**Product brief: driverless reach truck for pallet racking**

**Who needs it**
- Warehouses that store pallets in high racks and can't staff every shift.
- The truck works alone. A seated driver can take over for odd jobs or after a fault.

**What it must do**
- Carry 1,600 kg with its centre 600 mm from the fork face, up to a top beam at 6.0 m.
- Work in a 3.2 m aisle, including 0.2 m of clearance.
- Drive at 1.8 m/s or more, and lift a full load at 0.3 m/s or more.
- Place a load on its mark even when the truck has stopped 40 mm off to one side.
- Run an 8-hour shift on one charge.

**Limits**
- Passes a 3.4 m door with the forks down.
- No wider than 1,750 mm.
- No heavier than 4.2 t empty, battery included, for the floor slab.

**What it must fit**
- Pallets of 800 x 1,200 x 144 mm, entered from the 800 mm side.
- Hook-on forks to ISO 2328 class II.

**Where it works**
- Indoors, dry, 5 to 35 °C, on level concrete without ramps.
- People walk in the same aisles.

**Standards**
- ISO 3691-4 for driverless trucks.
- ISO 22915-3 for stability.

**Volume and cost**
- 250 trucks a year.
- Selling price about €120,000, with parts and direct labour below €70,000.

**Who builds it**
- Our own truck works, which is mainly a steel fabricator.
- We have no press tools for sheet metal and won't buy any for this volume.
- No machine of ours takes a welded chassis or mast, so large frames stay as accurate as welding leaves them.

---

**What the load asks for**

1,600 kg is 15.7 kN. The hard cases are the load at full height and the mast fully out. Frame masses below are estimates.

**1. Turning in 3.2 m: carry the load between the wheels**

- A counterbalanced truck holds the fork face some 300 mm ahead of its front axle. With a 1,720 mm tail it needs 1,720 + √(1,500² + 400²) + 200 = 3.47 m, so it loses.
- Here the fork face retracts to 384 mm behind the load axle. The aisle becomes 1,720 + √(816² + 400²) + 200 = 2.83 m.
- The legs stand 900 mm apart, so an 800 mm pallet passes with 50 mm each side.

**2. Reaching out: move the whole mast**

- A scissor linkage on the fork carriage would add its 610 mm to the load's lever on every mast frame, from 861 to 1,471 mm.
- Instead the mast rolls 610 mm along rails in the legs. The fork face then stands 41 mm past the leg-tip housings, and 4 mm past their stop buttons.

**3. 6 m of lift under a 3.4 m door: three frames**

- A two-section mast 3.4 m high, with 830 mm for overlap and head, has a stroke of 2.57 m and lifts about 5.1 m. That is too low.
- Three nested frames close to 3,080 mm. The main stroke of 2,250 mm counts twice, and so does the free lift of 1,190 mm, so the fork tops reach 6.92 m.
- Two 40 mm rams lift the middle frame, and chains take the inner one twice as far. They need (270 + 2 x 2,150) kg x 9.81 = 44.8 kN, or 178 bar of the rated 200.
- Each ram carries 22.4 kN. With 2,323 mm exposed and pinned ends it would buckle at 48 kN.
- 175 mm/s at the rams takes 26 l/min and 7.8 kW. A 19 cm³ pump on a 15 kW motor covers that.

**4. Frames that can't be machined: fit them with shims**

- One 140 x 50 mm channel makes all six uprights and both reach rails. One type of roller runs in all of them, at 16 places, which serves the cost aim.
- Rollers come in 0.3 mm diameter steps and are chosen for each gauged track. Acetal pads over 0 to 3 mm of shims set the side play. More shims fit the mast to its towers.
- The front reach rollers are loaded most, at about 25 kN each.

**5. Three wheels, with feet to catch a lean**

- One driven, steered wheel stands on the centre line. With the mast out and laden it carries about 800 kg, which at a friction of 0.5 gives 3.9 kN of grip. The drive needs 3.8 kN, so a sprung castor would take grip that can't be spared.
- Rigid steel feet under the drive-end corners stand 6 to 9 mm off the floor. At 8 mm the truck leans 8/601 = 0.76° before one bears, or 92 mm at 6.9 m.

**6. The battery is the counterweight**

- A ballasted 1,020 kg lithium pack sits 980 mm behind the load axle. Its case holds the ballast, so no separate counterweight has to be built.
- It holds 48 V x 620 Ah = 29.8 kWh. A shift at a mean of 3 kW takes 24 kWh.

**7. What each axis needs and gets**

- **Traction:** 28 N m x 22.6 = 630 N m at the wheel, or 3.8 kN. Rolling takes about 1 kN laden, and the rest accelerates the truck at 0.5 m/s². Taper roller bearings carry the wheel.
- **Steering:** turning on the spot takes about 0.5 x 23 kN x 114 mm / 4 = 0.33 kN m. The motor gives 195 N m x 5.85 = 1.14 kN m. A four-point ring carries the unit.
- **Reach:** rolling takes about 0.6 kN, and the cylinder is rated 13 kN.
- **Tilt, 2° down and 4° up:** load and forks need about 12 kN m. Two 50 mm cylinders on a 228 mm lever are rated 17.5 kN m.
- **Sideshift, 50 mm each way:** about 102 kN presses on the slides. At a friction of 0.15 that takes 15 kN, against 26 kN.
- **Load wheels:** 22 kN at 56 mm from the leg plate stresses the axle's 50 mm plug to 100 MPa, in S355. Fatigue at its weld is still to be worked out.

**8. Working among people**

- Three floor scanners look out about 150 mm above the floor, at the drive end and both leg tips. The navigation laser stands above the guard, at about 2.7 m.
- Eight stop buttons form one loop. It opens the main contactor and removes the inverters' torque.
- The driver sits sideways under a steel guard, with levers, pedals and a steering wheel.

**9. Hoses and cables across moving frames**

- Mast hoses loop on a tray under the battery for the reach stroke. Those for the free lift and the fork carriage then run over pulleys beside the chain sheaves.
- The drive motors stand still on the chassis, so no cable crosses the steering joint.

**Making it, at 250 a year**

- **Frames:** S355 plate, laser- or flame-cut, and sawn channel, welded and painted. Guard and covers bend about one axis at a time, so rolls and a brake shape them without press tools.
- **Gear case:** sand-cast ductile iron over one core. The wheel hubs are cast iron.
- **Gears:** hobbed and hardened. The bevel pair is bought.
- **Cylinders:** honed tube and chromed rod. All four lift and reach cylinders share a 40 mm rod, its seals and its guide rings.
- **Hood and console:** vacuum-formed ABS. The dash and post cowl are injection-moulded.
- **Oil tank:** rotation-moulded HDPE, 25 l. Full lift and reach draw 9.8 l.
- **Small sliding parts:** turned acetal for thrust pads, slide pads and pulleys; greased bronze for the tilt's die blocks and the sideshift's hook liners.
- **Bought:** motors, pump, valves, inverters, battery, forks, bearings, chains, scanners, seat.

**Assembly and service**

1. Weld and paint the chassis and guard.
2. Fit load wheels, feet, tank and step.
3. Raise the finished drive unit from below, then add its motors.
4. Add pump, valves, reach cylinder and electrics.
5. Fit the driver's controls, battery, covers, hood and seat, then the roof equipment.
6. Roll in the reach carriage and close its rails with stops.
7. Nest the mast on a bench, bolt it on, then add tilt frame, forks and backrest.
8. Fit the scanner housings, fill and bleed, set the chains and gauge the feet.

Hood, seat and hatch come out with all else in place. With the hatch and the left cover off, two screws and their nuts free the step for access to the tank. The reach carriage draws the battery out.

**Check against the brief**

- **1,600 kg at 600 mm:** lifting takes 178 of 200 bar before friction, which is to be measured. Frames, chains and rollers are to be tested under proof load.
- **6.0 m beam:** met, fork tops at 6.92 m.
- **3.2 m aisle:** met, 2.83 m.
- **3.4 m door:** met, 3,080 mm.
- **Width 1,750 mm:** met, 1,570 mm.
- **Mass 4.2 t:** met by the estimate, 3.69 t; to be weighed.
- **Travel and lift speed:** rated 2.0 m/s and 0.35 m/s; to be tested.
- **40 mm stopping error:** met, 50 mm each way.
- **8-hour shift:** takes 24 of the battery's 29.8 kWh at 3 kW; the mean power is to be tested. Without waits it takes 4 kW, or 32 kWh, which is too much: the buyer must say how long the truck waits.
- **Pallets and forks:** met, with 900 mm between the legs and a class II fork frame.
- **Driver can take over:** not shown. The steering arm clears the cushion by some 110 mm, tight for a thigh, and may have to go higher.
- **Both standards:** to be tested, stability on a tilting table.
- **People in the aisles:** stopping distances have to be worked out against the scanners' fields.
- **5 to 35 °C:** motors and inverters are to be tested at 35 °C.
- **Cost:** not costed; parts and labour must be priced before release. The shared channel, rollers and cylinder parts, and covers without press tools, serve it.

Weak spots still open:
- The feet must be changed for shorter ones as the drive tyre wears, and a sill above 6 mm can strike one. The buyer has yet to name the sills on the routes.
- The sideshift must be centred before a pallet comes between the legs, so the controller has to block reaching in and lowering there until it is.
- Drive grip is barely enough with a full load reached out, and on an estimated wheel load. The controller must limit acceleration there.
- Two injection moulds are hard to pay back at this volume; compare the price of vacuum forming.

design.py (build123d, millimetres) builds the pieces and their assembly, and ends with product, the parts list, where each made piece names the folder of its shop programs. Its other words: bodies: what moves as one, the first standing still; joins: how the copies of a body hold; joints: a tree, each at 0 in the pose drawn; stops: copies that meet at the end of a range; loops: pins that close a linkage; couples: gears, screws, belts and cables; rolls: how it runs on the floor; cables: drawn only; order: each copy with the way it comes from, and how far; show: about six seconds of the product at work; along: threaded on before the wire is fixed; bends: pressed aside as the other moves; carries: the load of its use; yearly: how many are made in a year; spec: the ratings, loads, sizes and flows of such a product; drives: what moves each axis; tools: tool points with their payload; unit: two parts of one bought reducer or screw. Part 1 of 7:

FILE: design.py
"""Automated reach truck, 1.6 t, with a triplex mast.

x runs across the truck toward the wide pillar, y from the drive end toward the forks, z up.
Round pieces and pieces that repeat are built about their own axis; a plate of a weldment is
sketched from the datum of its frame, so that its sizes read as on the frame's drawing.
"""
import math

from build123d import *


# ---- Chassis -----------------------------------------------------------------------------------
HALF, OVERALL_HALF = 635, 785
FRONT, FRONT_R, CORNER_R = 45, 2600, 140      # plan of the drive end
SKIN, CLEAR, LEG_TOP, SILL = 10, 75, 312, (305, 382)
INSIDE = HALF - SKIN
BULKHEAD, DECK = (527, 547), 1130
LEG_END, LEG_PLATE, TIP_END = 1515, (500, 520), 1890
WHEELBASE, LOAD_Y, LOAD_R = 1421, 1705, 150
DRIVE_Y, DRIVE_R, TYRE_W = LOAD_Y - WHEELBASE, 165, 114
FLOOR, RIB, DRIVE_PLATE = (CLEAR, 100), (215, 230), (474, 499)
WALL, TREAD, HATCH = (-440, -435), (378, 382), (546, 550)
RISER = [(WALL[1] + 1.5, 192), (WALL[1] + 1.5, 232), (-222, 232), (-93, 63)]
STEP_SCREWS, STEP_LEDGE_T = [(208, 420), (208, 510)], 8      # the step comes out for the tank
DUCT_Z, DUCT_Y, DUCT_PORT, DUCT_SECTION, DUCT_END = 257, 300, 330, (40, 16), (4, 60)      # DUCT_END: its flat, and the angle of its ramp
RAIL_END, RAIL_Z = 1840, 200
BUMPER_Z, BUMPER_T, BUMPER_SCREWS = (CLEAR, 115), 8, (300, 580, 790)
FOOT_AT, STRAP_AT = (550, 245), (665, 1780)      # FOOT_AT: between an anti-tip foot's screws
FOOT_X, FOOT_L, FOOT_SLOPE, FOOT_FLANGE, FOOT_SOLE = (-25, HALF - FOOT_AT[0]), 100, 30, 22, 30
FOOT_GAP = 8      # feet come in steps of 3 in height; each is chosen to stand 6 to 9 off the floor, and changed for a lower one as the drive tyre wears
FOOT_ROOT_R, FOOT_CHAMFER, FOOT_RELIEF = 3, 2, (18, 2)      # FOOT_RELIEF: under the skirt's edge, so that a foot seats on the floor plate alone
FOOT_SCREWS, FOOT_DOWELS, FOOT_DOWEL_IN = [(0, v) for v in (-24, 24)], [(40, v) for v in (-20, 20)], 12
NOSE_Z, NOSE_SLOT, NOSE_HALF, NOSE_SCREW_X, NOSE_SCREW_Z, NOSE_SHELF = (CLEAR, 300), (140, 172), 195, 308, (146, 232), (117, 120)
NOSE_BUMPER_T, NOSE_BUMPER_SCREWS = 5, [(x, sum(BUMPER_Z) / 2) for x in (-150, 0, 150)]
TIP_PLAN = [(HALF + 2, LEG_END + 2), (705, LEG_END + 2), (OVERALL_HALF, 1800), (OVERALL_HALF, TIP_END), (450, TIP_END), (450, LEG_END + 2)]
TIP_ROOF = [(LEG_END - 3, 311), (1640, 372), (1850, 372), (TIP_END + 3, 343)]
TIP_SLOT, TIP_SHELF, TIP_SCREW_Z, TIP_STOP = (130, 165), (107, 110), (110, 260), (700, 300)
TIP_BOX_AT, TIP_BOX_SCREWS, TIP_LANCE = (112, 260), [(-32, 0), (32, 0)], (55, 19, 31)      # along the slanting face, and up
HOSE_TRAY = (412, 870, 110, 145)      # half width, end, floor and rim
NOSE_SCANNER, TIP_SCANNER, SCANNER_H, SCANNER_PITCH = (160, 62), (722, 1830), 135, 25

# ---- Body and guard ----------------------------------------------------------------------------
ROOF, ROOF_LOW, ROOF_PLATE_T, ROOF_SEAM, ROOF_TIP, ROOF_HEEL = 2249, 2160, 6, 260, 600, 510
PILLAR_SEAM, SILL_SEAM = 1470, -89
POST_AT, POST_D = (-545, 205), 65
EDGE_BREAK = 0.3      # on the cut edges of plates and covers that a hand meets
COVER_T, COVER_BRACKET_Z, COVER_TAB_AT = 2, (420, 710, 1000), (116, 470)
BAY_INSET, STUD_FLANGE = 5, 1
LEFT_STOP, RIGHT_STOP, STOP_HOLE = (464, 1135), (380, 1200), 22.5
PLASTIC_R, PLASTIC_WALL, RIM_GAP, WASHER_T = 30, 4, 2.5, 1.6
HOOD_TOP, HOOD_BAND, HOOD_STEP, HOOD_STOP, HOOD_END = 960, 910, 675, (10, 790), (500, 524)
HOOD_CORE = [(-110, 600), (-110, 150), (-60, 96), (210, 104), (470, 138), (600, 160), (600, 600)]
HOOD_STAYS, HATCH_STAYS, STAY_D, HOOD_SLEEVE_D = [(-72, 190), (440, 190)], [(-175, 280), (-175, 505)], 20, 14
PANEL_STUDS = [(-40, 345), (250, 345), (465, 800)]
SEAT_PLATE_T, SEAT_Y, SEAT_SCREWS, SEAT_FLANGE = 6, 325, [(x, y) for x in (0, 300) for y in (195, 455)], [(-85, 1015), (400, 1015), (455, 1015)]
SEAM_Y, SEAM_Z, SEAM_W = 95, 1380, 3      # in the cloth of the seat's back
CONSOLE_TOP, CONSOLE_SHOULDER, CONSOLE_STAYS = 1310, 1280, [(-470, 760), (470, 700)]
TERMINAL_AT, TERMINAL_SCREWS, STOP_PAD_AT = (-535, 640), (-35, 35), (-420, 740)
LEVERS_AT, LEVER_SCREWS, SCREEN_Y, SCREEN_X = (80, 680), (-100, 100), 830, (-250, 250)
DASH_TOP, DASH_SCREWS = 1305, [(170, 1116), (420, 1116)]
SHUT_OFF, DASH_NOTCH = 4, (21, 1200)      # the lean of an edge along which a mould shuts; half width and top of the notch for the stop button
STEERING_AT, STEERING_FOOT, STEERING_FOOT_T = (290, 1105), ((240, 340), (940, 1150)), 14      # STEERING_AT: where its cable leaves
STEERING_PAD, STEERING_SCREWS = (WALL[1], WALL[1] + 12), [(y, z) for y in (255, 325) for z in (957, 1045)]
BOX_PLAN, BOX_TOP, BOX_STAYS = [(-435, 480), (-435, 275), (-245, 125), (75, 125), (75, 480)], 2430, [(-400, 445), (-240, 165), (40, 445), (40, 165)]
ANTENNAS, COMPUTER_AT, RADIO_AT = [(0, 215), (0, 395)], (-130, 340), (-320, 420)
DOOR_X, DOOR, DOOR_PLUGS = BOX_PLAN[3][0] + 2, ((135, 470), (2283, 2400)), [(y, 2335) for y in (240, 286, 332)]
DOOR_SCREWS = [(y, z) for y in (DOOR[0][0] + 12, DOOR[0][1] - 12) for z in (DOOR[1][0] + 12, DOOR[1][1] - 12)]
LASER_AT, LASER_POST_D, LASER_POST_TOP, LASER_GAP = (480, 270), 76, 2560, 17
POST_FOOT, POST_FOOT_T, POST_FOOT_SCREWS = 130, 5, [(u, v) for u in (-48, 48) for v in (-48, 48)]
ROOF_LINING, ROOF_LINING_T, LINING_RECESS, RECESS_DEPTH = [(385, 0), (HALF, 0), (HALF, 495), (560, 495, 15), (334, 406, 15)], 8, ((405, 555), (165, 395)), 4
SPOT_AT, UNDER_SPOT_AT, MIRROR_AT, ROOF_LAMP, ROOF_WAY = (-285, 95), (-317, 285), (-560, 455), (590, 265, 2290), (-275, 345)
ROOF_BARS, ROOF_BAR_L = [(-20, 140, 135), (100, 130, 120), (210, 130, 107), (300, 135, 96), (380, 140, 86)], 420
STAND_Y, STAND_X, STAND_TOP, STAND_TILT = (480, 600), -470, 2475, 12

# ---- Drive unit ---------------------------------------------------------------------
SPUR_M, PINION_Z, SPUR_Z, BEVEL_RATIO = 2.5, 17, 65, 5.91      # 22.6 in all
RIM_M, RIM_Z, STEER_Z, BACKLASH = 2.5, 117, 20, 0.15      # 5.85
MOTOR_SPLINE, GEAR_SPLINE, SPLINE_PLAY = (18, 22, 5), (23, 28, 6), 0.15      # ISO 14, six keys: bore, outside, width; the motor's floats by the play
LAY_X, STEER_X = SPUR_M * (PINION_Z + SPUR_Z) / 2, RIM_M * (RIM_Z + STEER_Z) / 2
PAN_X, PAN_R, PAN, CAVITY_FLOOR, LID_TOP = 72, 128, (343, 388), 353, 408
LID_SCREWS = [(PAN_X + 114 * math.cos(math.radians(a)), 114 * math.sin(math.radians(a))) for a in (65, 90, 120, 155, -65, -90, -120, -155)]
LID_DOWELS = [(PAN_X + 114 * math.cos(math.radians(a)), 114 * math.sin(math.radians(a))) for a in (138, -138)]
CHAMBER, CHAMBER_D, CHAMBER_OD, COVER_CIRCLE, HUB_END = (72, 150), 224, 258, 241, -18
CASE_RIBS, RIB_HALF, RIB_TAPER, CROWN = ((61, 78), (130, 147)), 100, 2.5, (73, 105)      # CROWN: inner and outer radius of its teeth
WHEEL_TAPER, LAY_TAPER = (21.75, 20, 17), (25, 25, 19.5)      # bearings 30210 and 33206: width overall, of the cone, of the cup
LAY_BEARINGS, SPUR_SPAN, LAY_NUT = (278, 323), (356, 382), 372
WHEEL_CIRCLE, WHEEL_WEB = 110, (-55, -40)
RING_OUTER, RING_INNER, RING_CIRCLES, FLANGE, FLANGE_CIRCLE, MOTOR_CIRCLE = (416, 448), (420, 454), (218, 150), (454, 474), 250, 180
RACE_Z = 434
STEER_SQUARE, STEER_PILOT, DRIVE_BORE, HOME_AT = 85, 62, 206, (66.5, -115)
PUMP_AT, PUMP_CIRCLE, PUMP_SCREWS = (390, 350), 215, [(-62, 0), (62, 0)]
TANK, TANK_WALL, TANK_R, TANK_EDGE = ((-433, -232), (104, 498), (FLOOR[1], DRIVE_PLATE[1])), 5, 25, 20
TANK_STEP, TANK_STEP_R = (240, 366), 10      # its nose lies under the tread
FILLER_AT, FILTER_AT, SUCTION_AT, TANK_SCREWS, TANK_PORT = (-300, 300), (-350, 205), (440, 150), [(-205, 305), (-205, 340)], 36
TANK_BOSS_D, TANK_BOSS_L, TANK_FLANGE, TANK_FLANGE_D, STRAINER_L, DIFFUSER_L = 48, 30, 1.5, 56, 120, 300

# ---- Electrics and hydraulics -------------------------------------------------------
COOLER = ((-450, WALL[0]), (250, 520), (545, 1090))
INVERTER_Z, INVERTER_Y, INVERTER_HOLES = (630, 790), 385, [(y, z) for y in (-110, 110) for z in (-65, 65)]
BUS_Y, PHASE_Y = (305, 345), (410, 440, 470)
BOARD_AT, BOARD_SIZE, BOARD_HOLES, STANDOFF = (340, 925), (160, 100), [(u, v) for u in (-74, 74) for v in (-44, 44)], 10
BOARD_PLUGS = {name: (u, v) for v, row in ((-40, ("valves", "parking brake", "left brake", "right brake", "fans", "supply")), (40, ("safety", "drives", "mast", "pedals", "console", "roof")))
               for name, u in zip(row, range(-55, 56, 22))} | {"rail": (-66, 0), "horn": (21, -40)}
SAFETY_AT, CONTACTOR_AT, FUSE_AT, CONTROL_FUSE_AT, CONVERTER_AT, STEERING_FUSE_AT = (475, 925), (385, 1035), (465, 1035), (503, 1035), (305, 1035), (150, 620)
SAFETY_FUSE_AT, KEY_AT, HORN_AT = (430, 1035), (372, 1110), (310, 420)
COOLER_SCREWS = [(260, 707), (260, 1078), (510, 707), (430, 905)]
FAN_X, FAN_Y, FAN_Z, FAN_HOLES = 577, 320, (425, 760), [(u, v) for u in (-52.5, 52.5) for v in (-52.5, 52.5)]
FAN_WALL, FAN_WALL_T = [(504, 121), (FAN_X + 2, 230), (FAN_X + 2, BULKHEAD[0])], 4
SKID_X, SKID_T, EYE_HALF, EYE_T = (480, 580), 6, 21, 20
BATTERY = ((-590, 590), (552, 899), (LEG_TOP + SKID_T, 1100))
CHARGING_Y, CHARGING_T, CHARGING_SCREWS = 735, 6, [(u, z) for u in (-55, 55) for z in (570, 845)]
BATTERY_SCREWS, BATTERY_POLES, LEAD_NOTCH = [(-560, 920), (560, 920)], ((-330, -270), (795, 870)), ((-285, -185), 1082)
SOCKET_X, PLUG_X, SOCKET_Y, LEAD_Y, LEAD_Z, SOCKET_SCREWS = (-432, -362), (-362, -290), 447, (465, 505), 1110, [(-415, 1078), (-379, 1078)]
VALVE_AT, VALVE_SCREWS = (-120, 190), [(x, z) for x in (-135, 135) for z in (-35, 35)]
VALVE_PORTS = [(-60, 156), (-90, 185), (-180, 156), (-150, 220), (-120, 220)]      # left main, free lift, right main, carriage out and back
REACH_ENCODER_AT, MAIN_ENCODER_AT, FREE_ENCODER_AT, ENCODER_HOLES = (355, 140), (-222, 1238), (-90, 1175), [(-38, 0), (38, 0)]
MAIN_HOSE_X, FREE_HOSE_X, LOW_HOSE_Z, CONSOLE_WAY, MOTOR_STUDS = 398, 314, 122, (-520, 1160), (-30, 0, 30)
MAST_HUB_AT, CARRIAGE_VALVE_AT, CARRIAGE_VALVE_HOLES = (-130, 215), (85, 400), [(-45, -22), (45, -22)]
BRAKE_LEAD, BRAKE_WAY = (1635, 115), (485, 115)

# ---- Reach and mast ----------------------------------------------------------------------------
FORK_FACE_RETRACTED, REACH_STROKE, REACH_OUT = 1321, 610, 70
FORK_FACE = FORK_FACE_RETRACTED + REACH_OUT
CHANNEL_W, CHANNEL_H, CHANNEL_T = 140, 50, 16
# Rollers come in steps of 0.3 on the diameter, and each is chosen for its gauged track; the tracks are masked in painting and greased.
ROLLER_D, ROLLER_W, ROLLER_GAP, STUB_D, STUB_PLUG, STUB_BEVEL = 107.5, 31.6, 4, 45, 45, 11
STUB_END, THRUST_PLUG, SIDE_PLAY = ROLLER_GAP + 28, (12, 12), 0.3      # a pad in each stub's end takes the side load
PAD_D, PAD_SHIM = 40, 1.5      # frame and track are gauged after welding, and 0 to 3 of shims under each pad, alike on both sides, set the side play
NEST = CHANNEL_T + 38      # from one web's back to the next
MAST_Y, MAST_TOP = 1130, 3080
MAST_REAR, MAST_FRONT = MAST_Y - CHANNEL_W / 2, MAST_Y + CHANNEL_W / 2
OUTER_X = 338
MIDDLE_X, INNER_X, CARRIAGE_X, REACH_X = OUTER_X - NEST, OUTER_X - 2 * NEST, OUTER_X - 3 * NEST, LEG_PLATE[0] - NEST
OUTER_Z, MOVING_Z, FRAME_ROLLERS, CARRIAGE_ROLLERS, REACH_ROLLERS = (115, 3040), (125, 3045), (190, 750), (225, 645), (675, 1265)
CHEEK_X, HEAD_X, TOWER_X = (OUTER_X, 346), (346, 358), (348, 368)
DRAW_X = (TOWER_X[1] + REACH_X - 25) / 2
BASE, MAST_FOOT, REACH_TOP, REACH_WALL = (CLEAR, 95), (95, OUTER_Z[0]), 295, (960, 980)
MAST_BOSS_Z, TOWER_SCREWS = 840, [(MAST_Y - 30, 420), (MAST_Y + 30, 420)]
BOSS_D, BOSS_HUB_D, BOSS_T, BOSS_CIRCLE = 150, 70, 12, 100
TIE_T, MIDDLE_TIES, SHEAVE_TIE, INNER_TIES, ANCHOR_BEAM = 60, (130, 2440), (2965, MOVING_Z[1]), (150, 1400), 2570
MAIN_STROKE, FREE_STROKE, FREE_DOWN = 2250, 1190, 20
CHAIN_R, CHAIN_X, SHEAVE_Y, PULLEY_OFF, CHEEK_GAP, CHEEK_T, SHEAVE_H = 58, 205, 983, 55, 19.6, 10, 75
CHAIN_H, SHEAVE_SHIM, ROLLER_SHIM = 18, 2.5, 1      # leaf chain BL644
TAKE_UP, ADJUSTER_L, SPRING_PIN_AT = 70, 175, 6      # the adjuster at each chain's fixed end
GROOVES, PULLEY_W, LINES_D, LIFT_HOSE_D = (-16, 0, 16), 50, (12, 12, 9), 16      # two hoses and the harness of the carriage; DN10 for the lifts
CLAMP_T, CLAMP_H, CLAMP_SCREWS, LIFT_CLAMP_SCREWS = 12, 20, (-27.5, 27.5), (-16, 16)
STRAP_Z, STRAP_EAR, STRAP_SCREW_X, WIRE_LUG = (1420, 1440), 12, 44, (240, 250)
WALL_WAYS, WALL_WAY_D, DRAW_BOLT_Y = [(-MAIN_HOSE_X, VALVE_PORTS[0][1]), (MAIN_HOSE_X, LOW_HOSE_Z), (-FREE_HOSE_X, VALVE_PORTS[1][1])], 32, (1008, 1150)
FREE_Y, CROSSHEAD, KEEPER_R, KEEPER_T = 1125, (1690, 1710), 70, 3
KEEPER_SCREWS = [(s * (CHEEK_GAP + CHEEK_T / 2), v) for s in (-1, 1) for v in (-12, 12)]
MAIN_AT, ROD_BRACKET, HEAD_GUIDE, MAST_REST = (302, 1236), (2975, 3035), (2912, 2962), (40, 60)
# Head rollers bear on the front flanges, and their eccentric studs set them HEAD_GAP off: diameter, width, stud, and the face that they stand on
INNER_HEAD, MIDDLE_HEAD, HEAD_GAP, SET_SCREW_IN = (52, 24, 20, INNER_X + 1), (35, 18, 16, 255), 0.5, 12
GUIDE_SCREWS = [(MAST_FRONT + 12, sum(HEAD_GUIDE) / 2 + v) for v in (-12, 12)]
REACH_AT, REACH_BASE_Y, REACH_PIN_Y, REACH_SPARE = (265, RAIL_Z), 75, REACH_WALL[0] - 20, (2, 5)      # REACH_SPARE: the cylinder's stroke past each end of the travel
REACH_PIN_D, REACH_EYE, REACH_EAR_T, REACH_FLOAT = 20, 18, 12, 2      # both ends of the cylinder float on pins between two ears
BUFFER_D, BUFFER_H, BUFFER_SQUEEZE = 25, 15, 4
REACH_REAR, REAR_BUFFERS = BULKHEAD[1] + BUFFER_H - BUFFER_SQUEEZE + REACH_OUT, [(s * (REACH_X - BUFFER_D / 2), 125) for s in (-1, 1)]
RAIL_STOP_X, RAIL_STOP_SCREWS = (LEG_PLATE[0] - 45, LEG_PLATE[0]), [(RAIL_END + 20, v) for v in (-46, 46)]
RAIL_STOP_THROAT = REACH_ROLLERS[1] + REACH_STROKE - REACH_OUT + ROLLER_D / 2 + BUFFER_H - BUFFER_SQUEEZE
BULKHEAD_WAYS = [(REACH_AT[0], 280), (-BRAKE_WAY[0], BRAKE_WAY[1]), BRAKE_WAY]      # reach hose and brake cables
BORE, BARREL_D, ROD_D, CYL_BASE, CYL_SPIGOT, PISTON_L, NECK_L, NECK_D, GLAND_THREAD = 50, 60, 40, 55, 6, 48, 56, 66, 56      # one family of cylinders
FREE_WIDER, RAM_DISC, COLLAR_Z, COLLAR_SCREW = 10, 24, (2770, 2782), -29      # the free lift has the larger bore
PISTON_BODY, PISTON_NOSE, STOP_TUBE, FREE_STOP, NECK_RELIEF = 36, 46, 400, 105, 2      # a stop tube keeps a rod's two guides apart at full lift
RAM_GAP, WIDE_RING = 6, 9.7      # RAM_GAP: with the mast on its rests, oil reaches the whole head of a ram
RAM_ROOM, FREE_ROOM, REACH_ROOM = RAM_GAP + MAIN_STROKE + STOP_TUBE - (PISTON_L - RAM_DISC), FREE_STROKE + FREE_STOP, REACH_STROKE + sum(REACH_SPARE)
FREE_PORT_TURN, COLLAR_PLAY = 55, 1.5      # the free lift's hose passes behind the left tilt cylinder; a main cylinder's top follows its rod
GLAND_SPAN, GLAND_GRIP, LIP_PRELOAD = (-15, -3), 16, 1      # M56 x 1.5 and M66 x 1.5
BASE_PORT, NECK_PORT, ROD_START, BARREL_EXTRA = 41, 14, CYL_BASE + CYL_SPIGOT + PISTON_L, PISTON_L - 10
DUCT_AT, DUCT_SPAN, DUCT_HALF, DUCT_H, DUCT_SCREWS = 1106, (960, 2175), 52, 64, [(u, z) for u in (-66, 66) for z in (1000, 1570, 2140)]
LAMP_PITCH, MAST_LAMP_Z, MAST_STOP_Z, BEACON_OUT, SWITCH_AT = 40, 1866, 1130, 104, (1228, 2850)
LAMP_HOLES, HEAD_HOLES = [(-LAMP_PITCH, 0), (LAMP_PITCH, 0)], [(1261, 2920), (1261, 2955)]

# ---- Fork carriage -----------------------------------------------------------------------------
FORK_T, FORK_W, FORK_L, FORK_UNDER, FORK_X = 40, 100, 1150, 40, 230      # ISO 2328 class II B
FRAME_Y, FRAME_HALF, FRAME_Z, LIP_W, LIP_H = (FORK_FACE - FORK_T - 25, FORK_FACE - FORK_T), 395, (FORK_UNDER + 152, FORK_UNDER + 152 + 407), 16, 13
LOCK_Y, FORK_PLACES = FRAME_Y[1] - LIP_W / 2, (75, 125, 175, FORK_X, 275, 320)      # 250 to 740 over the forks
NOTCH_W, NOTCH_H = 8.5, 6      # for the fork's lock
TILT_Y, TILT_HALF, TILT_Z, TILT_PIVOT, EAR_T = (1298, 1323), 390, (243, 545), (1260, 490), 16
EAR_X = [(CARRIAGE_X + 1, CARRIAGE_X + 1 + EAR_T), (CARRIAGE_X - 26 - EAR_T, CARRIAGE_X - 26)]
TILT_AT, TILT_PIN_Y, TILT_PIN_D, CROSS_Y, CHAIN_LUG = (103, 262), 1268, 30, (1205, 1230), (320, 345)
CLEVIS_D, TILT_RIB, TILT_BUSH_D, MAGNET_AT = 25, (305, 330), 34, (368, 490)
TILT_BLOCK, TILT_BORE, TILT_STROKE, TILT_HOLES = (75, 100, 100), 50, (-8.5, 16.5), [(u, v) for u in (-25, 25) for v in (-38, 38)]
TILT_PLACES = [(s * TILT_AT[0], TILT_AT[1]) for s in (-1, 1)]
TILT_SCREWS = [(x + u, z + v) for x, z in TILT_PLACES for u, v in TILT_HOLES]
LUG_T, DIE, DIE_SLIP, SLOT_R = 25, 34, (-1.2, 0.2), 4.5      # a bronze die block on each clevis pin slips up and down in its lug as the frame tilts
SHIFT_Y, SHIFT_Z, SHIFT_STROKE, SHIFT_LUG = 1294, 390, 50, (72, 102)
SHIFT_FEET = [(x, SHIFT_Z + v) for x in (-140, 0) for v in (-48, 48)]
HOOK_X, HOOK_PITCH, HOOK_H, HOOK_SCREW, PAD_AT = 315, 18, 38, 12, [(s * x, z) for s in (-1, 1) for x, z in ((150, 270), (230, 500))]
TOP_HOOK_X, TOP_HOOK_HALF, HOOK_BEVELS, LINER_T, LINER_LIP, LINER_SCREWS = 165, 60, (13, 17), 4, 12, (-40, 40)      # the top hooks stand over the tilt pivots
BACKREST_X, BACKREST_Y, BACKREST_Z, BACKREST_BAR, BACKREST_SCREWS = (FRAME_HALF, 410), (FRAME_Y[0] - 2, 1382), (420, 1283), 770, (450, 540)
ARM_Y, CAMERA_AT, UPPER_SCANNER_AT = (1338, 1350), (685, 1344, 560), (-535, 1319, 1060)

ADD, CUT = Mode.ADD, Mode.SUBTRACT
WAY = {"x": Vector(1, 0, 0), "y": Vector(0, 1, 0), "z": Vector(0, 0, 1)}
PITCH = {3: 0.5, 4: 0.7, 5: 0.8, 6: 1, 8: 1.25, 10: 1.5, 12: 1.75, 16: 2}
CLEARANCE = {3: 3.4, 4: 4.5, 5: 5.5, 6: 6.6, 8: 9, 10: 11, 12: 13.5, 16: 17.5}
SIDES, TIGHT = (-1, 1), 0.03      # TIGHT: the interference of a pressed bearing's seat


# ==== Features ==================================================================================
def plane(axis, at):
    """The sketch plane across an axis: (y, z) across x, (x, z) across y, (x, y) across z."""
    return {"x": Plane.YZ.offset(at), "y": Plane.XZ.offset(-at), "z": Plane.XY.offset(at)}[axis]


def spot(axis, at, place):
    return plane(axis, at).from_local_coords(tuple(place))


def circle_of(diameter, count, start=0, centre=(0, 0)):
    turns = [math.radians(start + 360 * k / count) for k in range(count)]
    return [(centre[0] + diameter / 2 * math.cos(a), centre[1] + diameter / 2 * math.sin(a)) for a in turns]


def about(centre, places):
    return [(centre[0] + u, centre[1] + v) for u, v in places]


def both(half):
    """The right half of an outline, and its mirror image."""
    return half + [(-c[0], *c[1:]) for c in reversed(half)]


def rect(us, vs, radius=0):
    return [(u, v, radius) for u, v in ((us[0], vs[0]), (us[1], vs[0]), (us[1], vs[1]), (us[0], vs[1]))]


def profile(corners):
    """A sketch through corners (u, v) or (u, v, radius)."""
    with BuildSketch() as sketch:
        Polygon(*[c[:2] for c in corners], align=None)
        for u, v, *radius in corners:
            if radius and radius[0]:
                fillet(sketch.vertices().sort_by_distance((u, v, 0))[0], radius[0])
    return sketch.sketch


def pad(axis, span, corners, mode=ADD):
    """Extrudes an outline along an axis, over a span."""
    return extrude(plane(axis, span[0]) * profile(corners), span[1] - span[0], dir=WAY[axis], mode=mode)


def block(xs, ys, zs, radius=0, mode=ADD):
    """A box, with all edges rounded."""
    box = Solid.make_box(*(abs(s[1] - s[0]) for s in (xs, ys, zs)), Plane(origin=(min(xs), min(ys), min(zs))))
    add(box.fillet(radius, box.edges()) if radius else box, mode=mode)


def peg(start, way, diameter, length, mode=ADD):
    add(Solid.make_cylinder(diameter / 2, length, Plane(start, z_dir=way)), mode=mode)


def bosses(axis, span, diameter, places=((0, 0),), mode=ADD):
    add([Solid.make_cylinder(diameter / 2, abs(span[1] - span[0]), Plane(spot(axis, min(span), p), z_dir=WAY[axis])) for p in places], mode=mode)


def holes(axis, span, diameter, places=((0, 0),)):
    bosses(axis, span, diameter, places, CUT)


def blind_taps(axis, face, depth, size, places=((0, 0),)):
    """Blind threads from a face, drilled three pitches deeper; a negative depth runs against the axis."""
    holes(axis, (face, face + depth), size, places)
    holes(axis, (face + depth, face + depth + math.copysign(3 * PITCH[size], depth)), size - PITCH[size], places)


def countersinks(axis, face, way, size, places):
    """Seats for ISO 10642 heads; way is +1 or -1, into the metal."""
    add([Solid.make_cone(1.12 * size, size / 2, 0.62 * size, Plane(spot(axis, face, p), z_dir=WAY[axis] * way)) for p in places], mode=CUT)


def turned(steps, on=Plane.XY, mode=ADD):
    """Revolves corners (diameter, z) or (diameter, z, chamfer) about a plane's normal."""
    points, corners = [Vector(s[0] / 2, s[1]) for s in steps], []
    for k, (step, here) in enumerate(zip(steps, points)):
        beside = (points[k - 1], points[(k + 1) % len(points)])
        corners += [here + (other - here).normalized() * step[2] for other in beside] if len(step) > 2 else [here]
    section = Plane(on.origin, x_dir=on.x_dir, z_dir=-on.y_dir) * profile([(c.X, c.Y) for c in corners])
    revolve(section, Axis(on.origin, on.z_dir), mode=mode)


def ring(bore, outside, width, edge=0.5):
    turned([(bore, 0, edge), (outside, 0, edge), (outside, width, edge), (bore, width, edge)])


def folded(axis, span, path, thickness, radius, beside=0):
    """Sheet bent along a path (its middle line, or a line beside that), with an inside radius at each corner."""
    points = [Vector(*p) for p in path]
    ways = [(b - a).normalized() for a, b in zip(points, points[1:])]
    edges = []
    for side in SIDES:
        edge = []
        for here, before, after in zip(points, [ways[0], *ways], [*ways, ways[-1]]):
            mitre = Vector(-before.Y - after.Y, before.X + after.X) / (1 + before.dot(after))
            turn = before.cross(after).Z
            corner = here + mitre * (side * thickness / 2 + beside)
            edge.append((corner.X, corner.Y, 0 if abs(turn) < 1e-9 else radius + thickness * (turn * side < 0)))
        edges.append(edge)
    pad(axis, span, edges[0] + edges[1][::-1])


def cut_sheet(line, along, keep, thickness, toward):
    """Bent or rolled sheet: a line drawn out along a vector, trimmed to a solid, and thickened toward a point."""
    faces = [f for edge in line.edges() for f in (Face.extrude(edge, along) & keep or Compound()).faces()]
    sign = lambda f: math.copysign(1, f.normal_at(f.center()).dot(Vector(toward) - f.center()))
    add([Solid.thicken(f, thickness * sign(f)) for f in faces])


def bent_line(on, path, radius):
    with BuildLine(on) as line:
        FilletPolyline(*path, radius=radius)
    return line.line


def pillow(core, radius):
    """The hull of some points, grown by a radius: flat facets that flow into each other."""
    hull = ConvexPolyhedron(core, mode=Mode.PRIVATE).solid()
    return hull.offset_3d([], radius)


def moulding(cores, rim, radius=PLASTIC_R, wall=PLASTIC_WALL):
    """A shell of even wall over one or more hulls, open below its rim."""
    for core in cores:
        add(pillow(core, radius))
    for core in cores:
        add(pillow(core, radius - wall), mode=CUT)
    split(bisect_by=Plane.XY.offset(rim))


def level(corners, z, inset=0):
    """The corners of a convex outline, listed anticlockwise, set in by a distance, at a height."""
    points, out = [Vector(*c) for c in corners], []
    for k, here in enumerate(points):
        before, after = (here - points[k - 1]).normalized(), (points[(k + 1) % len(points)] - here).normalized()
        corner = here + Vector(-before.Y - after.Y, before.X + after.X) * (inset / (1 + before.dot(after)))
        out.append((corner.X, corner.Y, z))
    return out


def gear_teeth(module, teeth, span):
    """Involute spur teeth of 20 degrees, the first on +x."""
    pitch, pressure = module * teeth / 2, math.radians(20)
    base, tip, root = pitch * math.cos(pressure), pitch + module, pitch - 1.25 * module
    involute = lambda r: math.tan(math.acos(base / r)) - math.acos(base / r)
    half = lambda r: (math.pi * module / 2 - BACKLASH) / (2 * pitch) + involute(pitch) - involute(max(r, base))
    polar = lambda r, a: Vector(r * math.cos(a), r * math.sin(a), span[0])
    start, edges = max(root, base), []
    for k in range(teeth):
        middle, step = 2 * math.pi * k / teeth, 2 * math.pi / teeth
        for side in SIDES:
            edges.append(Edge.make_three_point_arc(*[polar(r, middle + side * half(r)) for r in (start, (start + tip) / 2, tip)]))
            if start > root:
                edges.append(Edge.make_line(polar(root, middle + side * half(root)), polar(start, middle + side * half(start))))
        edges.append(Edge.make_three_point_arc(*[polar(tip, middle + s * half(tip)) for s in (-1, 0, 1)]))
        edges.append(Edge.make_three_point_arc(polar(root, middle + half(root)), polar(root, middle + step / 2), polar(root, middle + step - half(root))))
    extrude(Face(Wire(edges)), span[1] - span[0], dir=(0, 0, 1))


# ==== The plan of the drive end =================================================================
FRONT_TURN = math.radians(11.28)      # the front arc ends here; a short flat lies between it and the corner


def front_y(x, inset=0):
    return FRONT + FRONT_R - math.sqrt((FRONT_R - inset) ** 2 - x * x)


def on_front(x, z, inset=0):
    """A point of the curved front, and the way out from it."""
    point = Vector(x, front_y(x, inset), z)
    return point, (point - Vector(0, FRONT + FRONT_R, z)).normalized()


def plan_edges(hand, inset, end):
    """The plan from the far end of the front's arc, round one corner, and along that side to y = end."""
    sin, cos = math.sin(FRONT_TURN), math.cos(FRONT_TURN)
    big, small = FRONT_R - inset, CORNER_R - inset
    start = Vector(big * sin, FRONT + FRONT_R - big * cos)
    land = (HALF - CORNER_R + small * sin - start.X) / cos
    corner = start + Vector(cos, sin) * land
    centre = corner + Vector(-sin, cos) * small
    turn = lambda p: Vector(hand * p.X, p.Y)
    return [Edge.make_three_point_arc(turn(Vector(-start.X, start.Y)), (0, FRONT + inset), turn(start)),
            Edge.make_line(turn(start), turn(corner)),
            Edge.make_three_point_arc(turn(corner), turn(centre + Vector(1, -1).normalized() * small), turn(centre + Vector(small, 0))),
            Edge.make_line(turn(centre + Vector(small, 0)), turn(Vector(HALF - inset, end)))]


def plan_face(inset, end):
    edges = plan_edges(1, inset, end) + plan_edges(-1, inset, end)[1:]
    return Face(Wire(edges + [Edge.make_line((inset - HALF, end), (HALF - inset, end))]))


def side(y):
    """A place on the side, in a sketch that wraps the corner."""
    return HALF + y


def front(x):
    """A place on the front, x toward the corner, in a sketch that wraps the corner."""
    return x + front_y(x)


def skin(hand, outline, thickness, inset=0, windows=()):
    """Plate rolled to the plan. hand: the corner that the outline wraps (-1 left, 1 right), or 0 for the front alone."""
    def prism(corners):
        sketch = Plane.XZ * profile([((hand or 1) * c[0], *c[1:]) for c in corners])
        return Solid.extrude(sketch.face(), Vector(-hand, 1, 0) * 1200)
    keep = prism(outline)
    for window in windows:
        keep = keep.cut(prism(window))
    cut_sheet(Wire(plan_edges(hand or 1, inset, 1100)), (0, 0, ROOF + 50), keep, thickness, (0, 600, 600))


def mirrored(piece):
    with BuildPart() as p:
        add(piece)
        mirror(about=Plane.YZ, mode=Mode.REPLACE)
    return p.part


def dressed(blank, covered=lambda point: False, by=chamfer):
    """A piece of plate or sheet with the cut edges of both its faces chamfered or rounded, but for round holes and where they are covered."""
    with BuildPart() as p:
        add(blank)
        beside = {}
        for face in p.faces():
            for edge in face.edges():
                beside.setdefault(edge, []).append(face)
        smooth = lambda edge: beside[edge][0].normal_at(edge @ 0.5).dot(beside[edge][-1].normal_at(edge @ 0.5)) > 0.999
        sheet = list(p.faces().sort_by(SortBy.AREA)[-2:])
        for face in sheet:      # on round the bends
            sheet += [other for edge in face.edges() if smooth(edge) for other in beside[edge] if other not in sheet]
        by([edge for face in sheet for edge in face.edges() if not (smooth(edge) or edge.is_closed or covered(edge @ 0.5))], EDGE_BREAK)
    return p.part


SKIRT_SEAM = [(front(350), CLEAR), (front(435), SILL[0])]
WAVE = [(front(510), 420, 120), (side(165), 420, 300), (side(365), LEG_TOP, 300)]      # the skirt's top edge over the corner


# ==== Chassis weldment ==========================================================================
def cut_bulkhead():
    with BuildPart() as p:
        pad("y", BULKHEAD, rect((-INSIDE, INSIDE), (CLEAR, DECK)))
        holes("y", BULKHEAD, NECK_D + 4, [REACH_AT])
        holes("y", BULKHEAD, 40, [(390, 272)])      # way for the pressure hose
        holes("y", BULKHEAD, 20, BULKHEAD_WAYS)
        pad("y", BULKHEAD, rect((-425, -285), (150, 280), 25), CUT)      # way for hoses and the mast harness
        pad("y", BULKHEAD, rect(LEAD_NOTCH[0], (LEAD_NOTCH[1], DECK + 20), 12), CUT)      # way for the battery's leads and plug
        holes("y", BULKHEAD, 10, about(VALVE_AT, VALVE_SCREWS))
        holes("y", BULKHEAD, 8, SEAT_FLANGE)
        holes("y", BULKHEAD, 6, [(-HALF + 24, z) for z in COVER_BRACKET_Z] + about(REACH_ENCODER_AT, ENCODER_HOLES) + SOCKET_SCREWS + REAR_BUFFERS)
    return p.part


def make_bulkhead():
    return dressed(cut_bulkhead())


def cut_floor_plate():
    """The chassis floor on each side of the drive wheel: it carries the tank, the post and an anti-tip foot."""
    with BuildPart() as p:
        extrude(Pos(0, 0, FLOOR[0]) * plan_face(SKIN, BULKHEAD[0]), FLOOR[1] - FLOOR[0], dir=(0, 0, 1))
        block((-HALF, RIB[0]), (0, BULKHEAD[1]), FLOOR, mode=CUT)
        holes("z", FLOOR, 16, about(FOOT_AT, FOOT_SCREWS))
        holes("z", FLOOR, 8.4, about(FOOT_AT, FOOT_DOWELS))
    return p.part


def make_floor_plate():
    return dressed(cut_floor_plate())


def cut_rib():
    with BuildPart() as p:
        pad("x", (0, RIB[1] - RIB[0]), rect((240, BULKHEAD[0]), (FLOOR[1], DRIVE_PLATE[0])))
        holes("x", (0, RIB[1] - RIB[0]), TANK_FLANGE_D + 2, [SUCTION_AT])
        pad("x", (0, RIB[1] - RIB[0]), rect((484, 560), (280, 430), 15), CUT)      # way for the suction hose and cables
    return p.part


def make_rib():
    return dressed(cut_rib())


def make_drive_plate():
    with BuildPart() as p:
        pad("z", DRIVE_PLATE, [(-RIB[1], BULKHEAD[0]), (-RIB[1], 240), (-216, 240), (-124, 120), (480, 120), (INSIDE, 265), (INSIDE, BULKHEAD[0])])
        holes("z", DRIVE_PLATE, DRIVE_BORE, [(0, DRIVE_Y)])
        holes("z", DRIVE_PLATE, CLEARANCE[12], circle_of(FLANGE_CIRCLE, 6, 30, (0, DRIVE_Y)))
        holes("z", DRIVE_PLATE, STEER_PILOT, [(STEER_X, DRIVE_Y)])
        holes("z", DRIVE_PLATE, 8, circle_of(STEER_SQUARE * 2 ** 0.5, 4, 45, (STEER_X, DRIVE_Y)) + TANK_SCREWS)
        holes("z", DRIVE_PLATE, 150, [PUMP_AT])
        holes("z", DRIVE_PLATE, 10, circle_of(PUMP_CIRCLE, 4, 45, PUMP_AT))
        holes("z", DRIVE_PLATE, 12, about((0, DRIVE_Y), [HOME_AT]))      # M12 x 1
    return p.part


def cut_front_skirt():
    with BuildPart() as p:
        skin(0, both([(350, CLEAR), (435, SILL[0])]), SKIN, windows=[rect((-262, 285), (105, 275), 15)])
        for hand in SIDES:
            for z in NOSE_SCREW_Z:
                point, out = on_front(hand * NOSE_SCREW_X, z)
                peg(point + out, -out, 8, SKIN + 2, CUT)
    return p.part


def make_front_skirt():
    return dressed(cut_front_skirt(), by=fillet)


def cut_right_skirt():
    with BuildPart() as p:
        skin(1, [*SKIRT_SEAM, *WAVE, (side(BULKHEAD[1]), LEG_TOP), (side(BULKHEAD[1]), CLEAR)], SKIN)
        holes("x", (INSIDE, HALF), 8, [(y, sum(BUMPER_Z) / 2) for y in BUMPER_SCREWS[:1]])
        holes("x", (INSIDE, HALF), 20, [(DUCT_PORT, DUCT_Z)])
    return p.part


def make_right_skirt():
    return dressed(cut_right_skirt(), by=fillet)


def make_left_skirt():
    return mirrored(make_right_skirt())


def cut_leg_side():
    with BuildPart() as p:
        pad("x", (0, SKIN), rect((BULKHEAD[1], LEG_END), (CLEAR, LEG_TOP - SKIN)))
        holes("x", (0, SKIN), 8, [(y, sum(BUMPER_Z) / 2) for y in BUMPER_SCREWS[1:]])
    return p.part


def make_leg_side():
    return dressed(cut_leg_side())


def cut_leg_top():
    with BuildPart() as p:
        pad("z", (-SKIN / 2, SKIN / 2), rect((LEG_PLATE[0] - CHANNEL_H, HALF), (BULKHEAD[1], LEG_END)))
        holes("z", (-SKIN, SKIN), 10, BATTERY_SCREWS[1:])
    return p.part


def make_leg_top():
    return dressed(cut_leg_top())


def cut_leg_bottom():
    with BuildPart() as p:
        pad("z", (0, SKIN), rect((0, INSIDE - LEG_PLATE[1]), (BULKHEAD[1], LEG_END)))
    return p.part


def make_leg_bottom():
    return dressed(cut_leg_bottom())


def cut_leg_plate():
    """The leg's backbone: it carries the reach rail inside and the stub axle outside."""
    with BuildPart() as p:
        span, end = (-10, 10), TIP_END - 3
        pad("x", span, [(BULKHEAD[1], CLEAR), (end, CLEAR), (end, LEG_TOP - SKIN), (BULKHEAD[1], LEG_TOP - SKIN)])
        holes("x", span, 50.3, [(LOAD_Y, LOAD_R)])
        holes("x", span, 6, circle_of(120, 3, 90, (LOAD_Y, LOAD_R)))
        holes("x", span, 10, [BRAKE_LEAD])
        holes("x", span, 12, about((0, RAIL_Z), RAIL_STOP_SCREWS))
        blind_taps("y", end, -18, 8, [(0, z) for z in TIP_SCREW_Z])
    return p.part


def make_leg_plate():
    return dressed(cut_leg_plate())


def channel(length):
    """The mast and rail section: its back on y = 0, its flanges toward +y."""
    half = CHANNEL_W / 2
    pad("z", (0, length), both([(half, 0), (half, CHANNEL_H), (half - CHANNEL_T, CHANNEL_H), (half - CHANNEL_T, CHANNEL_T)]))


def make_reach_rail():
    with BuildPart() as p:
        channel(RAIL_END - BULKHEAD[1])
    return p.part


def make_rail_stop():
    """It closes a reach rail, about the rail's middle. The front roller meets the buffer in its throat, and 2 further on its V."""
    with BuildPart() as p:
        face, back, half, throat = RAIL_END + 2, TIP_END - 4, CHANNEL_W / 2, RAIL_STOP_THROAT
        side = [(back, half, 3), (face, half, 3), (face, 45), (throat - 9, 16), (throat, 16, 2)]
        pad("x", RAIL_STOP_X, side + [(y, -z, *radius) for y, z, *radius in reversed(side)])
        holes("x", RAIL_STOP_X, CLEARANCE[12], RAIL_STOP_SCREWS)
        countersinks("x", RAIL_STOP_X[0], 1, 12, RAIL_STOP_SCREWS)
        holes("y", (throat, back), 6, [(RAIL_STOP_X[0] + BUFFER_D / 2, 0)])
    return p.part


def make_stub_axle():
    with BuildPart() as p:
        turned([(0, -19), (50, -19, 1), (50, 0), (66, 0), (66, 20, 1), (60, 20), (50, 20), (50, 91.5, 1), (0, 91.5)])
        blind_taps("z", 91.5, -24, 12)
    return p.part


def foot_outline(stock=0):
    """An anti-tip foot from the side, with stock on its seat and its sole."""
    half, drop = FOOT_L / 2, CLEAR - FOOT_GAP - FOOT_FLANGE + stock
    return both([(half, stock), (half, -FOOT_FLANGE), (half - drop * math.tan(math.radians(FOOT_SLOPE)), -FOOT_FLANGE - drop)])


def make_anti_tip_foot():
    """A lug under each corner of the drive end, flush with the skirt, on a flange that points inward. It catches the truck when a load wheel lifts."""
    with BuildPart() as p:
        (inner, outer), ends = FOOT_X, (-FOOT_L / 2, FOOT_L / 2)
        lug, sole = outer - FOOT_SOLE, FOOT_GAP - CLEAR
        pad("y", ends, [(inner, 0), (inner, -FOOT_FLANGE), (lug, -FOOT_FLANGE, FOOT_ROOT_R), (lug, sole), (outer, sole), (outer, 0)])
        chamfer(p.edges().filter_by(Axis.Y).group_by(Axis.Z)[0], FOOT_CHAMFER)
        pad("x", FOOT_X, foot_outline(), Mode.INTERSECT)
        block((outer - FOOT_RELIEF[0], outer), ends, (-FOOT_RELIEF[1], 0), mode=CUT)
        holes("z", (0, -FOOT_FLANGE), CLEARANCE[16], FOOT_SCREWS)
        holes("z", (0, -FOOT_DOWEL_IN - 1), 8, FOOT_DOWELS)
    return p.part


def cut_leg_duct():
    with BuildPart() as p:
        half, height = (DUCT_SECTION[0] - 1.5) / 2, DUCT_SECTION[1] - 0.75
        folded("z", (0, LEG_END - DUCT_Y), both([(half, 0), (half, height)]), 1.5, 1.5)
    return p.part


def make_leg_duct():
    return dressed(cut_leg_duct())

def make_leg_duct_end():
    with BuildPart() as p:
        (width, height), (flat, ramp) = DUCT_SECTION, DUCT_END
        pad("x", (-width / 2, width / 2), [(0, 0), (height, 0), (height, -flat), (0, -flat - height * math.tan(math.radians(ramp)))])
    return p.part


def make_hose_tray():
    """The hoses' loops slide on it as the mast reaches."""
    with BuildPart() as p:
        half, end, floor, rim = HOSE_TRAY
        folded("y", (BULKHEAD[1], end), both([(half - 1.5, rim), (half - 1.5, floor - 1.5)]), 3, 3)
    return p.part


def make_cylinder_anchor():
    """One each side of the reach cylinder's base."""
    with BuildPart() as p:
        span, back, top = (0, REACH_EAR_T), REACH_BASE_Y + 1, RAIL_Z + 22
        pad("x", span, [(back, FLOOR[1] + 8), (back + 8, FLOOR[1]), (back + 125, FLOOR[1]), (back + 125, FLOOR[1] + 10), (back + 35, top, 20), (back, top, 15)])
        holes("x", span, REACH_PIN_D + 0.3, [(REACH_BASE_Y + REACH_EYE, RAIL_Z)])
    return p.part


def cut_right_panel():
    """The pillar's lower half: it runs on as the sill, and is notched for the charging plate."""
    with BuildPart() as p:
        skin(1, [(front(SILL_SEAM), SILL[0]), SKIRT_SEAM[1], *WAVE, (side(915), LEG_TOP), (side(915), 440, 15), (side(575), 440, 40), (side(575), 940, 60),
                 (side(910), 1050, 30), (side(880), 1170, 150), (side(760), 1255, 200), (side(490), 1350, 40), (side(470), PILLAR_SEAM),
                 (front(515), PILLAR_SEAM), (front(425), 850, 2000), (front(280), SILL[1], 130), (front(SILL_SEAM), SILL[1])], SKIN)
        holes("x", (INSIDE, HALF), STOP_HOLE, [RIGHT_STOP])
        for k in range(13):      # vent slots
            z = 620 + 22 * k
            pad("x", (INSIDE, HALF), rect((295 - 2 * k, 400 - 2 * k), (z, z + 11), 5), CUT)
    return p.part


def make_right_panel():
    return dressed(cut_right_panel(), by=fillet)


def cut_sill():
    with BuildPart() as p:
        skin(0, [(-427, SILL[0]), (SILL_SEAM - 1, SILL[0]), (SILL_SEAM - 1, SILL[1]), (-427, SILL[1])], SKIN)
    return p.part


def make_sill():
    return dressed(cut_sill())


PILLAR_WINDOW = [(side(95), 1770, 12), (side(255), 1880, 150), (side(235), 2040, 40), (side(95), 2040, 20)]


def cut_pillar():
    with BuildPart() as p:
        skin(1, [(front(515), PILLAR_SEAM), (side(470), PILLAR_SEAM), (side(305), ROOF_LOW, 80), (side(ROOF_HEEL), ROOF_LOW), (side(ROOF_TIP), ROOF),
                 (front(ROOF_SEAM), ROOF), (front(ROOF_SEAM), ROOF_LOW), (front(520), 2125, 80)], SKIN, windows=[PILLAR_WINDOW])
    return p.part


def make_pillar():
    return dressed(cut_pillar())


def cut_roof_bow():
    with BuildPart() as p:
        skin(-1, [(front(-ROOF_SEAM), ROOF_LOW), (side(ROOF_HEEL), ROOF_LOW), (side(ROOF_TIP), ROOF), (front(-ROOF_SEAM), ROOF)], SKIN)
    return p.part


def make_roof_bow():
    return dressed(cut_roof_bow())


ROOF_BULGE = 95


def cut_roof_beam():
    """The guard's edge toward the mast: plate rolled about an axis that leans at 45 degrees."""
    with BuildPart() as p:
        lean, out = Vector(0, 1, 1).normalized(), Vector(0, 1, -1).normalized()
        heel = Vector(0, ROOF_HEEL - 2, ROOF_LOW) - lean * 50
        arc = Edge.make_three_point_arc(heel - Vector(INSIDE, 0), heel + out * ROOF_BULGE * lean.Z, heel + Vector(INSIDE, 0))
        keep = Solid.make_box(2 * HALF, 600, ROOF - 7 - ROOF_LOW, Plane(origin=(-HALF, 300, ROOF_LOW)))
        cut_sheet(Wire([arc]), lean * 400, keep, SKIN, (0, 0, 3000))
    return p.part


def make_roof_beam():
    return dressed(cut_roof_beam())


def cut_roof_plate():
    with BuildPart() as p:
        span, end = (ROOF - ROOF_PLATE_T, ROOF), ROOF_TIP - 28
        extrude(Pos(0, 0, span[0]) * plan_face(SKIN, end), ROOF_PLATE_T, dir=(0, 0, 1))
        with BuildSketch(Plane.XY.offset(span[0])):
            with BuildLine():
                ThreePointArc((-INSIDE, end), (0, end + ROOF_BULGE), (INSIDE, end))
                Line((-INSIDE, end), (INSIDE, end))
            make_face()
        extrude(amount=ROOF_PLATE_T)
        for window in ([(218, 160), (282, 160), (240, 560), (98, 560)], [(312, 160), (366, 160), (394, 560), (272, 560)], [(-380, 505), (60, 505), (40, 600), (-380, 575)]):
            pad("z", span, [(*c, 15) for c in window], CUT)      # the driver's view upward
        holes("z", span, 40, [POST_AT])
        holes("z", span, 14, [ROOF_WAY])
        holes("z", span, CLEARANCE[8], [SPOT_AT, UNDER_SPOT_AT, MIRROR_AT])
        holes("z", span, 6, about(LASER_AT, POST_FOOT_SCREWS))
        holes("z", span, 5, about(COMPUTER_AT, [(-120, 0), (120, 0)]) + about(RADIO_AT, [(0, -45), (0, 45)]))
    return p.part


def make_roof_plate():
    return dressed(cut_roof_plate())


def make_roof_bar():
    with BuildPart() as p:
        block((0, ROOF_BAR_L), (-4, 4), (-50, 0))
    return p.part


def make_post():
    with BuildPart() as p:
        bosses("z", (FLOOR[1], ROOF - ROOF_PLATE_T), POST_D)
        holes("z", (FLOOR[1], ROOF), POST_D - 8)
        holes("y", (0, POST_D), 24, [(0, BOARD_AT[1] + BOARD_PLUGS["roof"][1])])      # the roof harness leaves here
    return p.part


HANDLE, HANDLE_D, HANDLE_R = [(0, 400), (36, 400), (88, 350), (88, 50), (36, 0), (0, 0)], 20, 30


def make_handle():
    with BuildPart() as p:
        path = bent_line(Plane.XZ, HANDLE, HANDLE_R)
        with BuildSketch(Plane.YZ):
            with Locations((0, HANDLE[0][1])):
                Circle(HANDLE_D / 2)
        sweep(path=path)
    return p.part


def cut_footwell_wall():
    with BuildPart() as p:
        edge = front_y(WALL[0], BAY_INSET + COVER_T)
        pad("x", WALL, [(100, FLOOR[1]), (BULKHEAD[0], FLOOR[1]), (BULKHEAD[0], DECK), (edge, DECK), (edge, TREAD[1] + 12), (100, TREAD[1] + 2)])
        holes("x", WALL, CLEARANCE[6], [*STEP_SCREWS, COVER_TAB_AT])
        holes("x", WALL, 5, DASH_SCREWS + COOLER_SCREWS + about(STEERING_FUSE_AT, UNIT_HOLES) + about(HORN_AT, UNIT_HOLES))
        holes("x", WALL, 12, [STEERING_AT])
        holes("x", WALL, STOP_HOLE, [KEY_AT])
        holes("x", WALL, 22, [(y, LEAD_Z) for y in LEAD_Y])
        for window in (((345, 495), (497, 542)), ((475, 520), (170, 330)), ((80, 116), (222, 258))):      # ways for the cables
            pad("x", WALL, rect(*window, 12), CUT)
    return p.part


def make_footwell_wall():
    return dressed(cut_footwell_wall())


def make_steering_pad():
    """On the footwell wall; it leads the load of the steering arm to the bulkhead."""
    with BuildPart() as p:
        (front, _), (low, _) = STEERING_FOOT
        pad("x", STEERING_PAD, [(front, low, 8), (BULKHEAD[0], low), (BULKHEAD[0], 1060), (front, 1060, 8)])
        holes("x", STEERING_PAD, 8, STEERING_SCREWS)
    return p.part


def cut_bay_front():
    """It closes the electrics bay beside the left cover's slanting edge."""
    with BuildPart() as p:
        skin(0, [(-436, 620), (-436, DECK - 2), (-506, DECK - 2), (-506, 960), (-458, 620)], COVER_T, inset=BAY_INSET)
    return p.part


def make_bay_front():
    return dressed(cut_bay_front())


def cut_tread():
    with BuildPart() as p:
        extrude(Pos(0, 0, TREAD[0]) * plan_face(SKIN + 1, BULKHEAD[0]), TREAD[1] - TREAD[0], dir=(0, 0, 1))
        pad("z", TREAD, [(WALL[1], 0), (-92, 0), (-92, 68), (-219, 237), (WALL[1], 237)], Mode.INTERSECT)
    return p.part


def make_tread():
    return dressed(cut_tread())


def cut_riser():
    with BuildPart() as p:
        folded("z", (TREAD[1], HATCH[0]), RISER, 3, 6)
        holes("x", (WALL[1], WALL[1] + 3), CLEARANCE[6], STEP_SCREWS)
    return p.part


def make_riser():
    return dressed(cut_riser())


def make_step_ledge():
    """On the sill, under the tread and clear of the tank."""
    with BuildPart() as p:
        span, x, y = (TREAD[0] - STEP_LEDGE_T, TREAD[0]), TANK[0][1] + 3, TANK[1][0] - 3
        extrude(Pos(0, 0, span[0]) * plan_face(SKIN, BULKHEAD[0]), STEP_LEDGE_T, dir=(0, 0, 1))
        pad("z", span, [(-420, 0), (-105, 0), (-105, 70), (-205, 200, 8), (x, 200, 8), (x, y, 8), (-420, y)], Mode.INTERSECT)
    return p.part


def make_hatch_ledge():
    """Under the hatch's rear edge."""
    with BuildPart() as p:
        block((WALL[1] + 5, -200), (BULKHEAD[0] - 10, BULKHEAD[0]), (HATCH[0] - 6, HATCH[0]))
    return p.part


def cut_deck():
    """The plate over the battery that carries the console."""
    with BuildPart() as p:
        pad("z", (DECK - 5, DECK), rect((-INSIDE - 5, INSIDE), (BULKHEAD[1], 905)))
    return p.part


def make_deck():
    return dressed(cut_deck())


def stay(length, size):
    bosses("z", (0, length), STAY_D)
    blind_taps("z", length, -2.5 * size, size)


def make_hood_stay():
    with BuildPart() as p:
        stay(HOOD_TOP - PLASTIC_WALL - DRIVE_PLATE[1], 8)
    return p.part


def make_hatch_stay():
    with BuildPart() as p:
        stay(HATCH[0] - DRIVE_PLATE[1], 6)
    return p.part


def make_console_stay():
    with BuildPart() as p:
        stay(CONSOLE_SHOULDER - PLASTIC_WALL - DECK, 6)
    return p.part


def make_box_stay():
    with BuildPart() as p:
        stay(BOX_TOP - 2 - ROOF, 6)
    return p.part


def make_fan_bracket():
    with BuildPart() as p:
        pad("x", (0, 5), [(FAN_Y - 68, -68, 8), (BULKHEAD[0], -68), (BULKHEAD[0], 68), (FAN_Y - 68, 68, 8)])
        holes("x", (0, 5), 114, [(FAN_Y, 0)])
        holes("x", (0, 5), 4, about((FAN_Y, 0), FAN_HOLES))
    return p.part
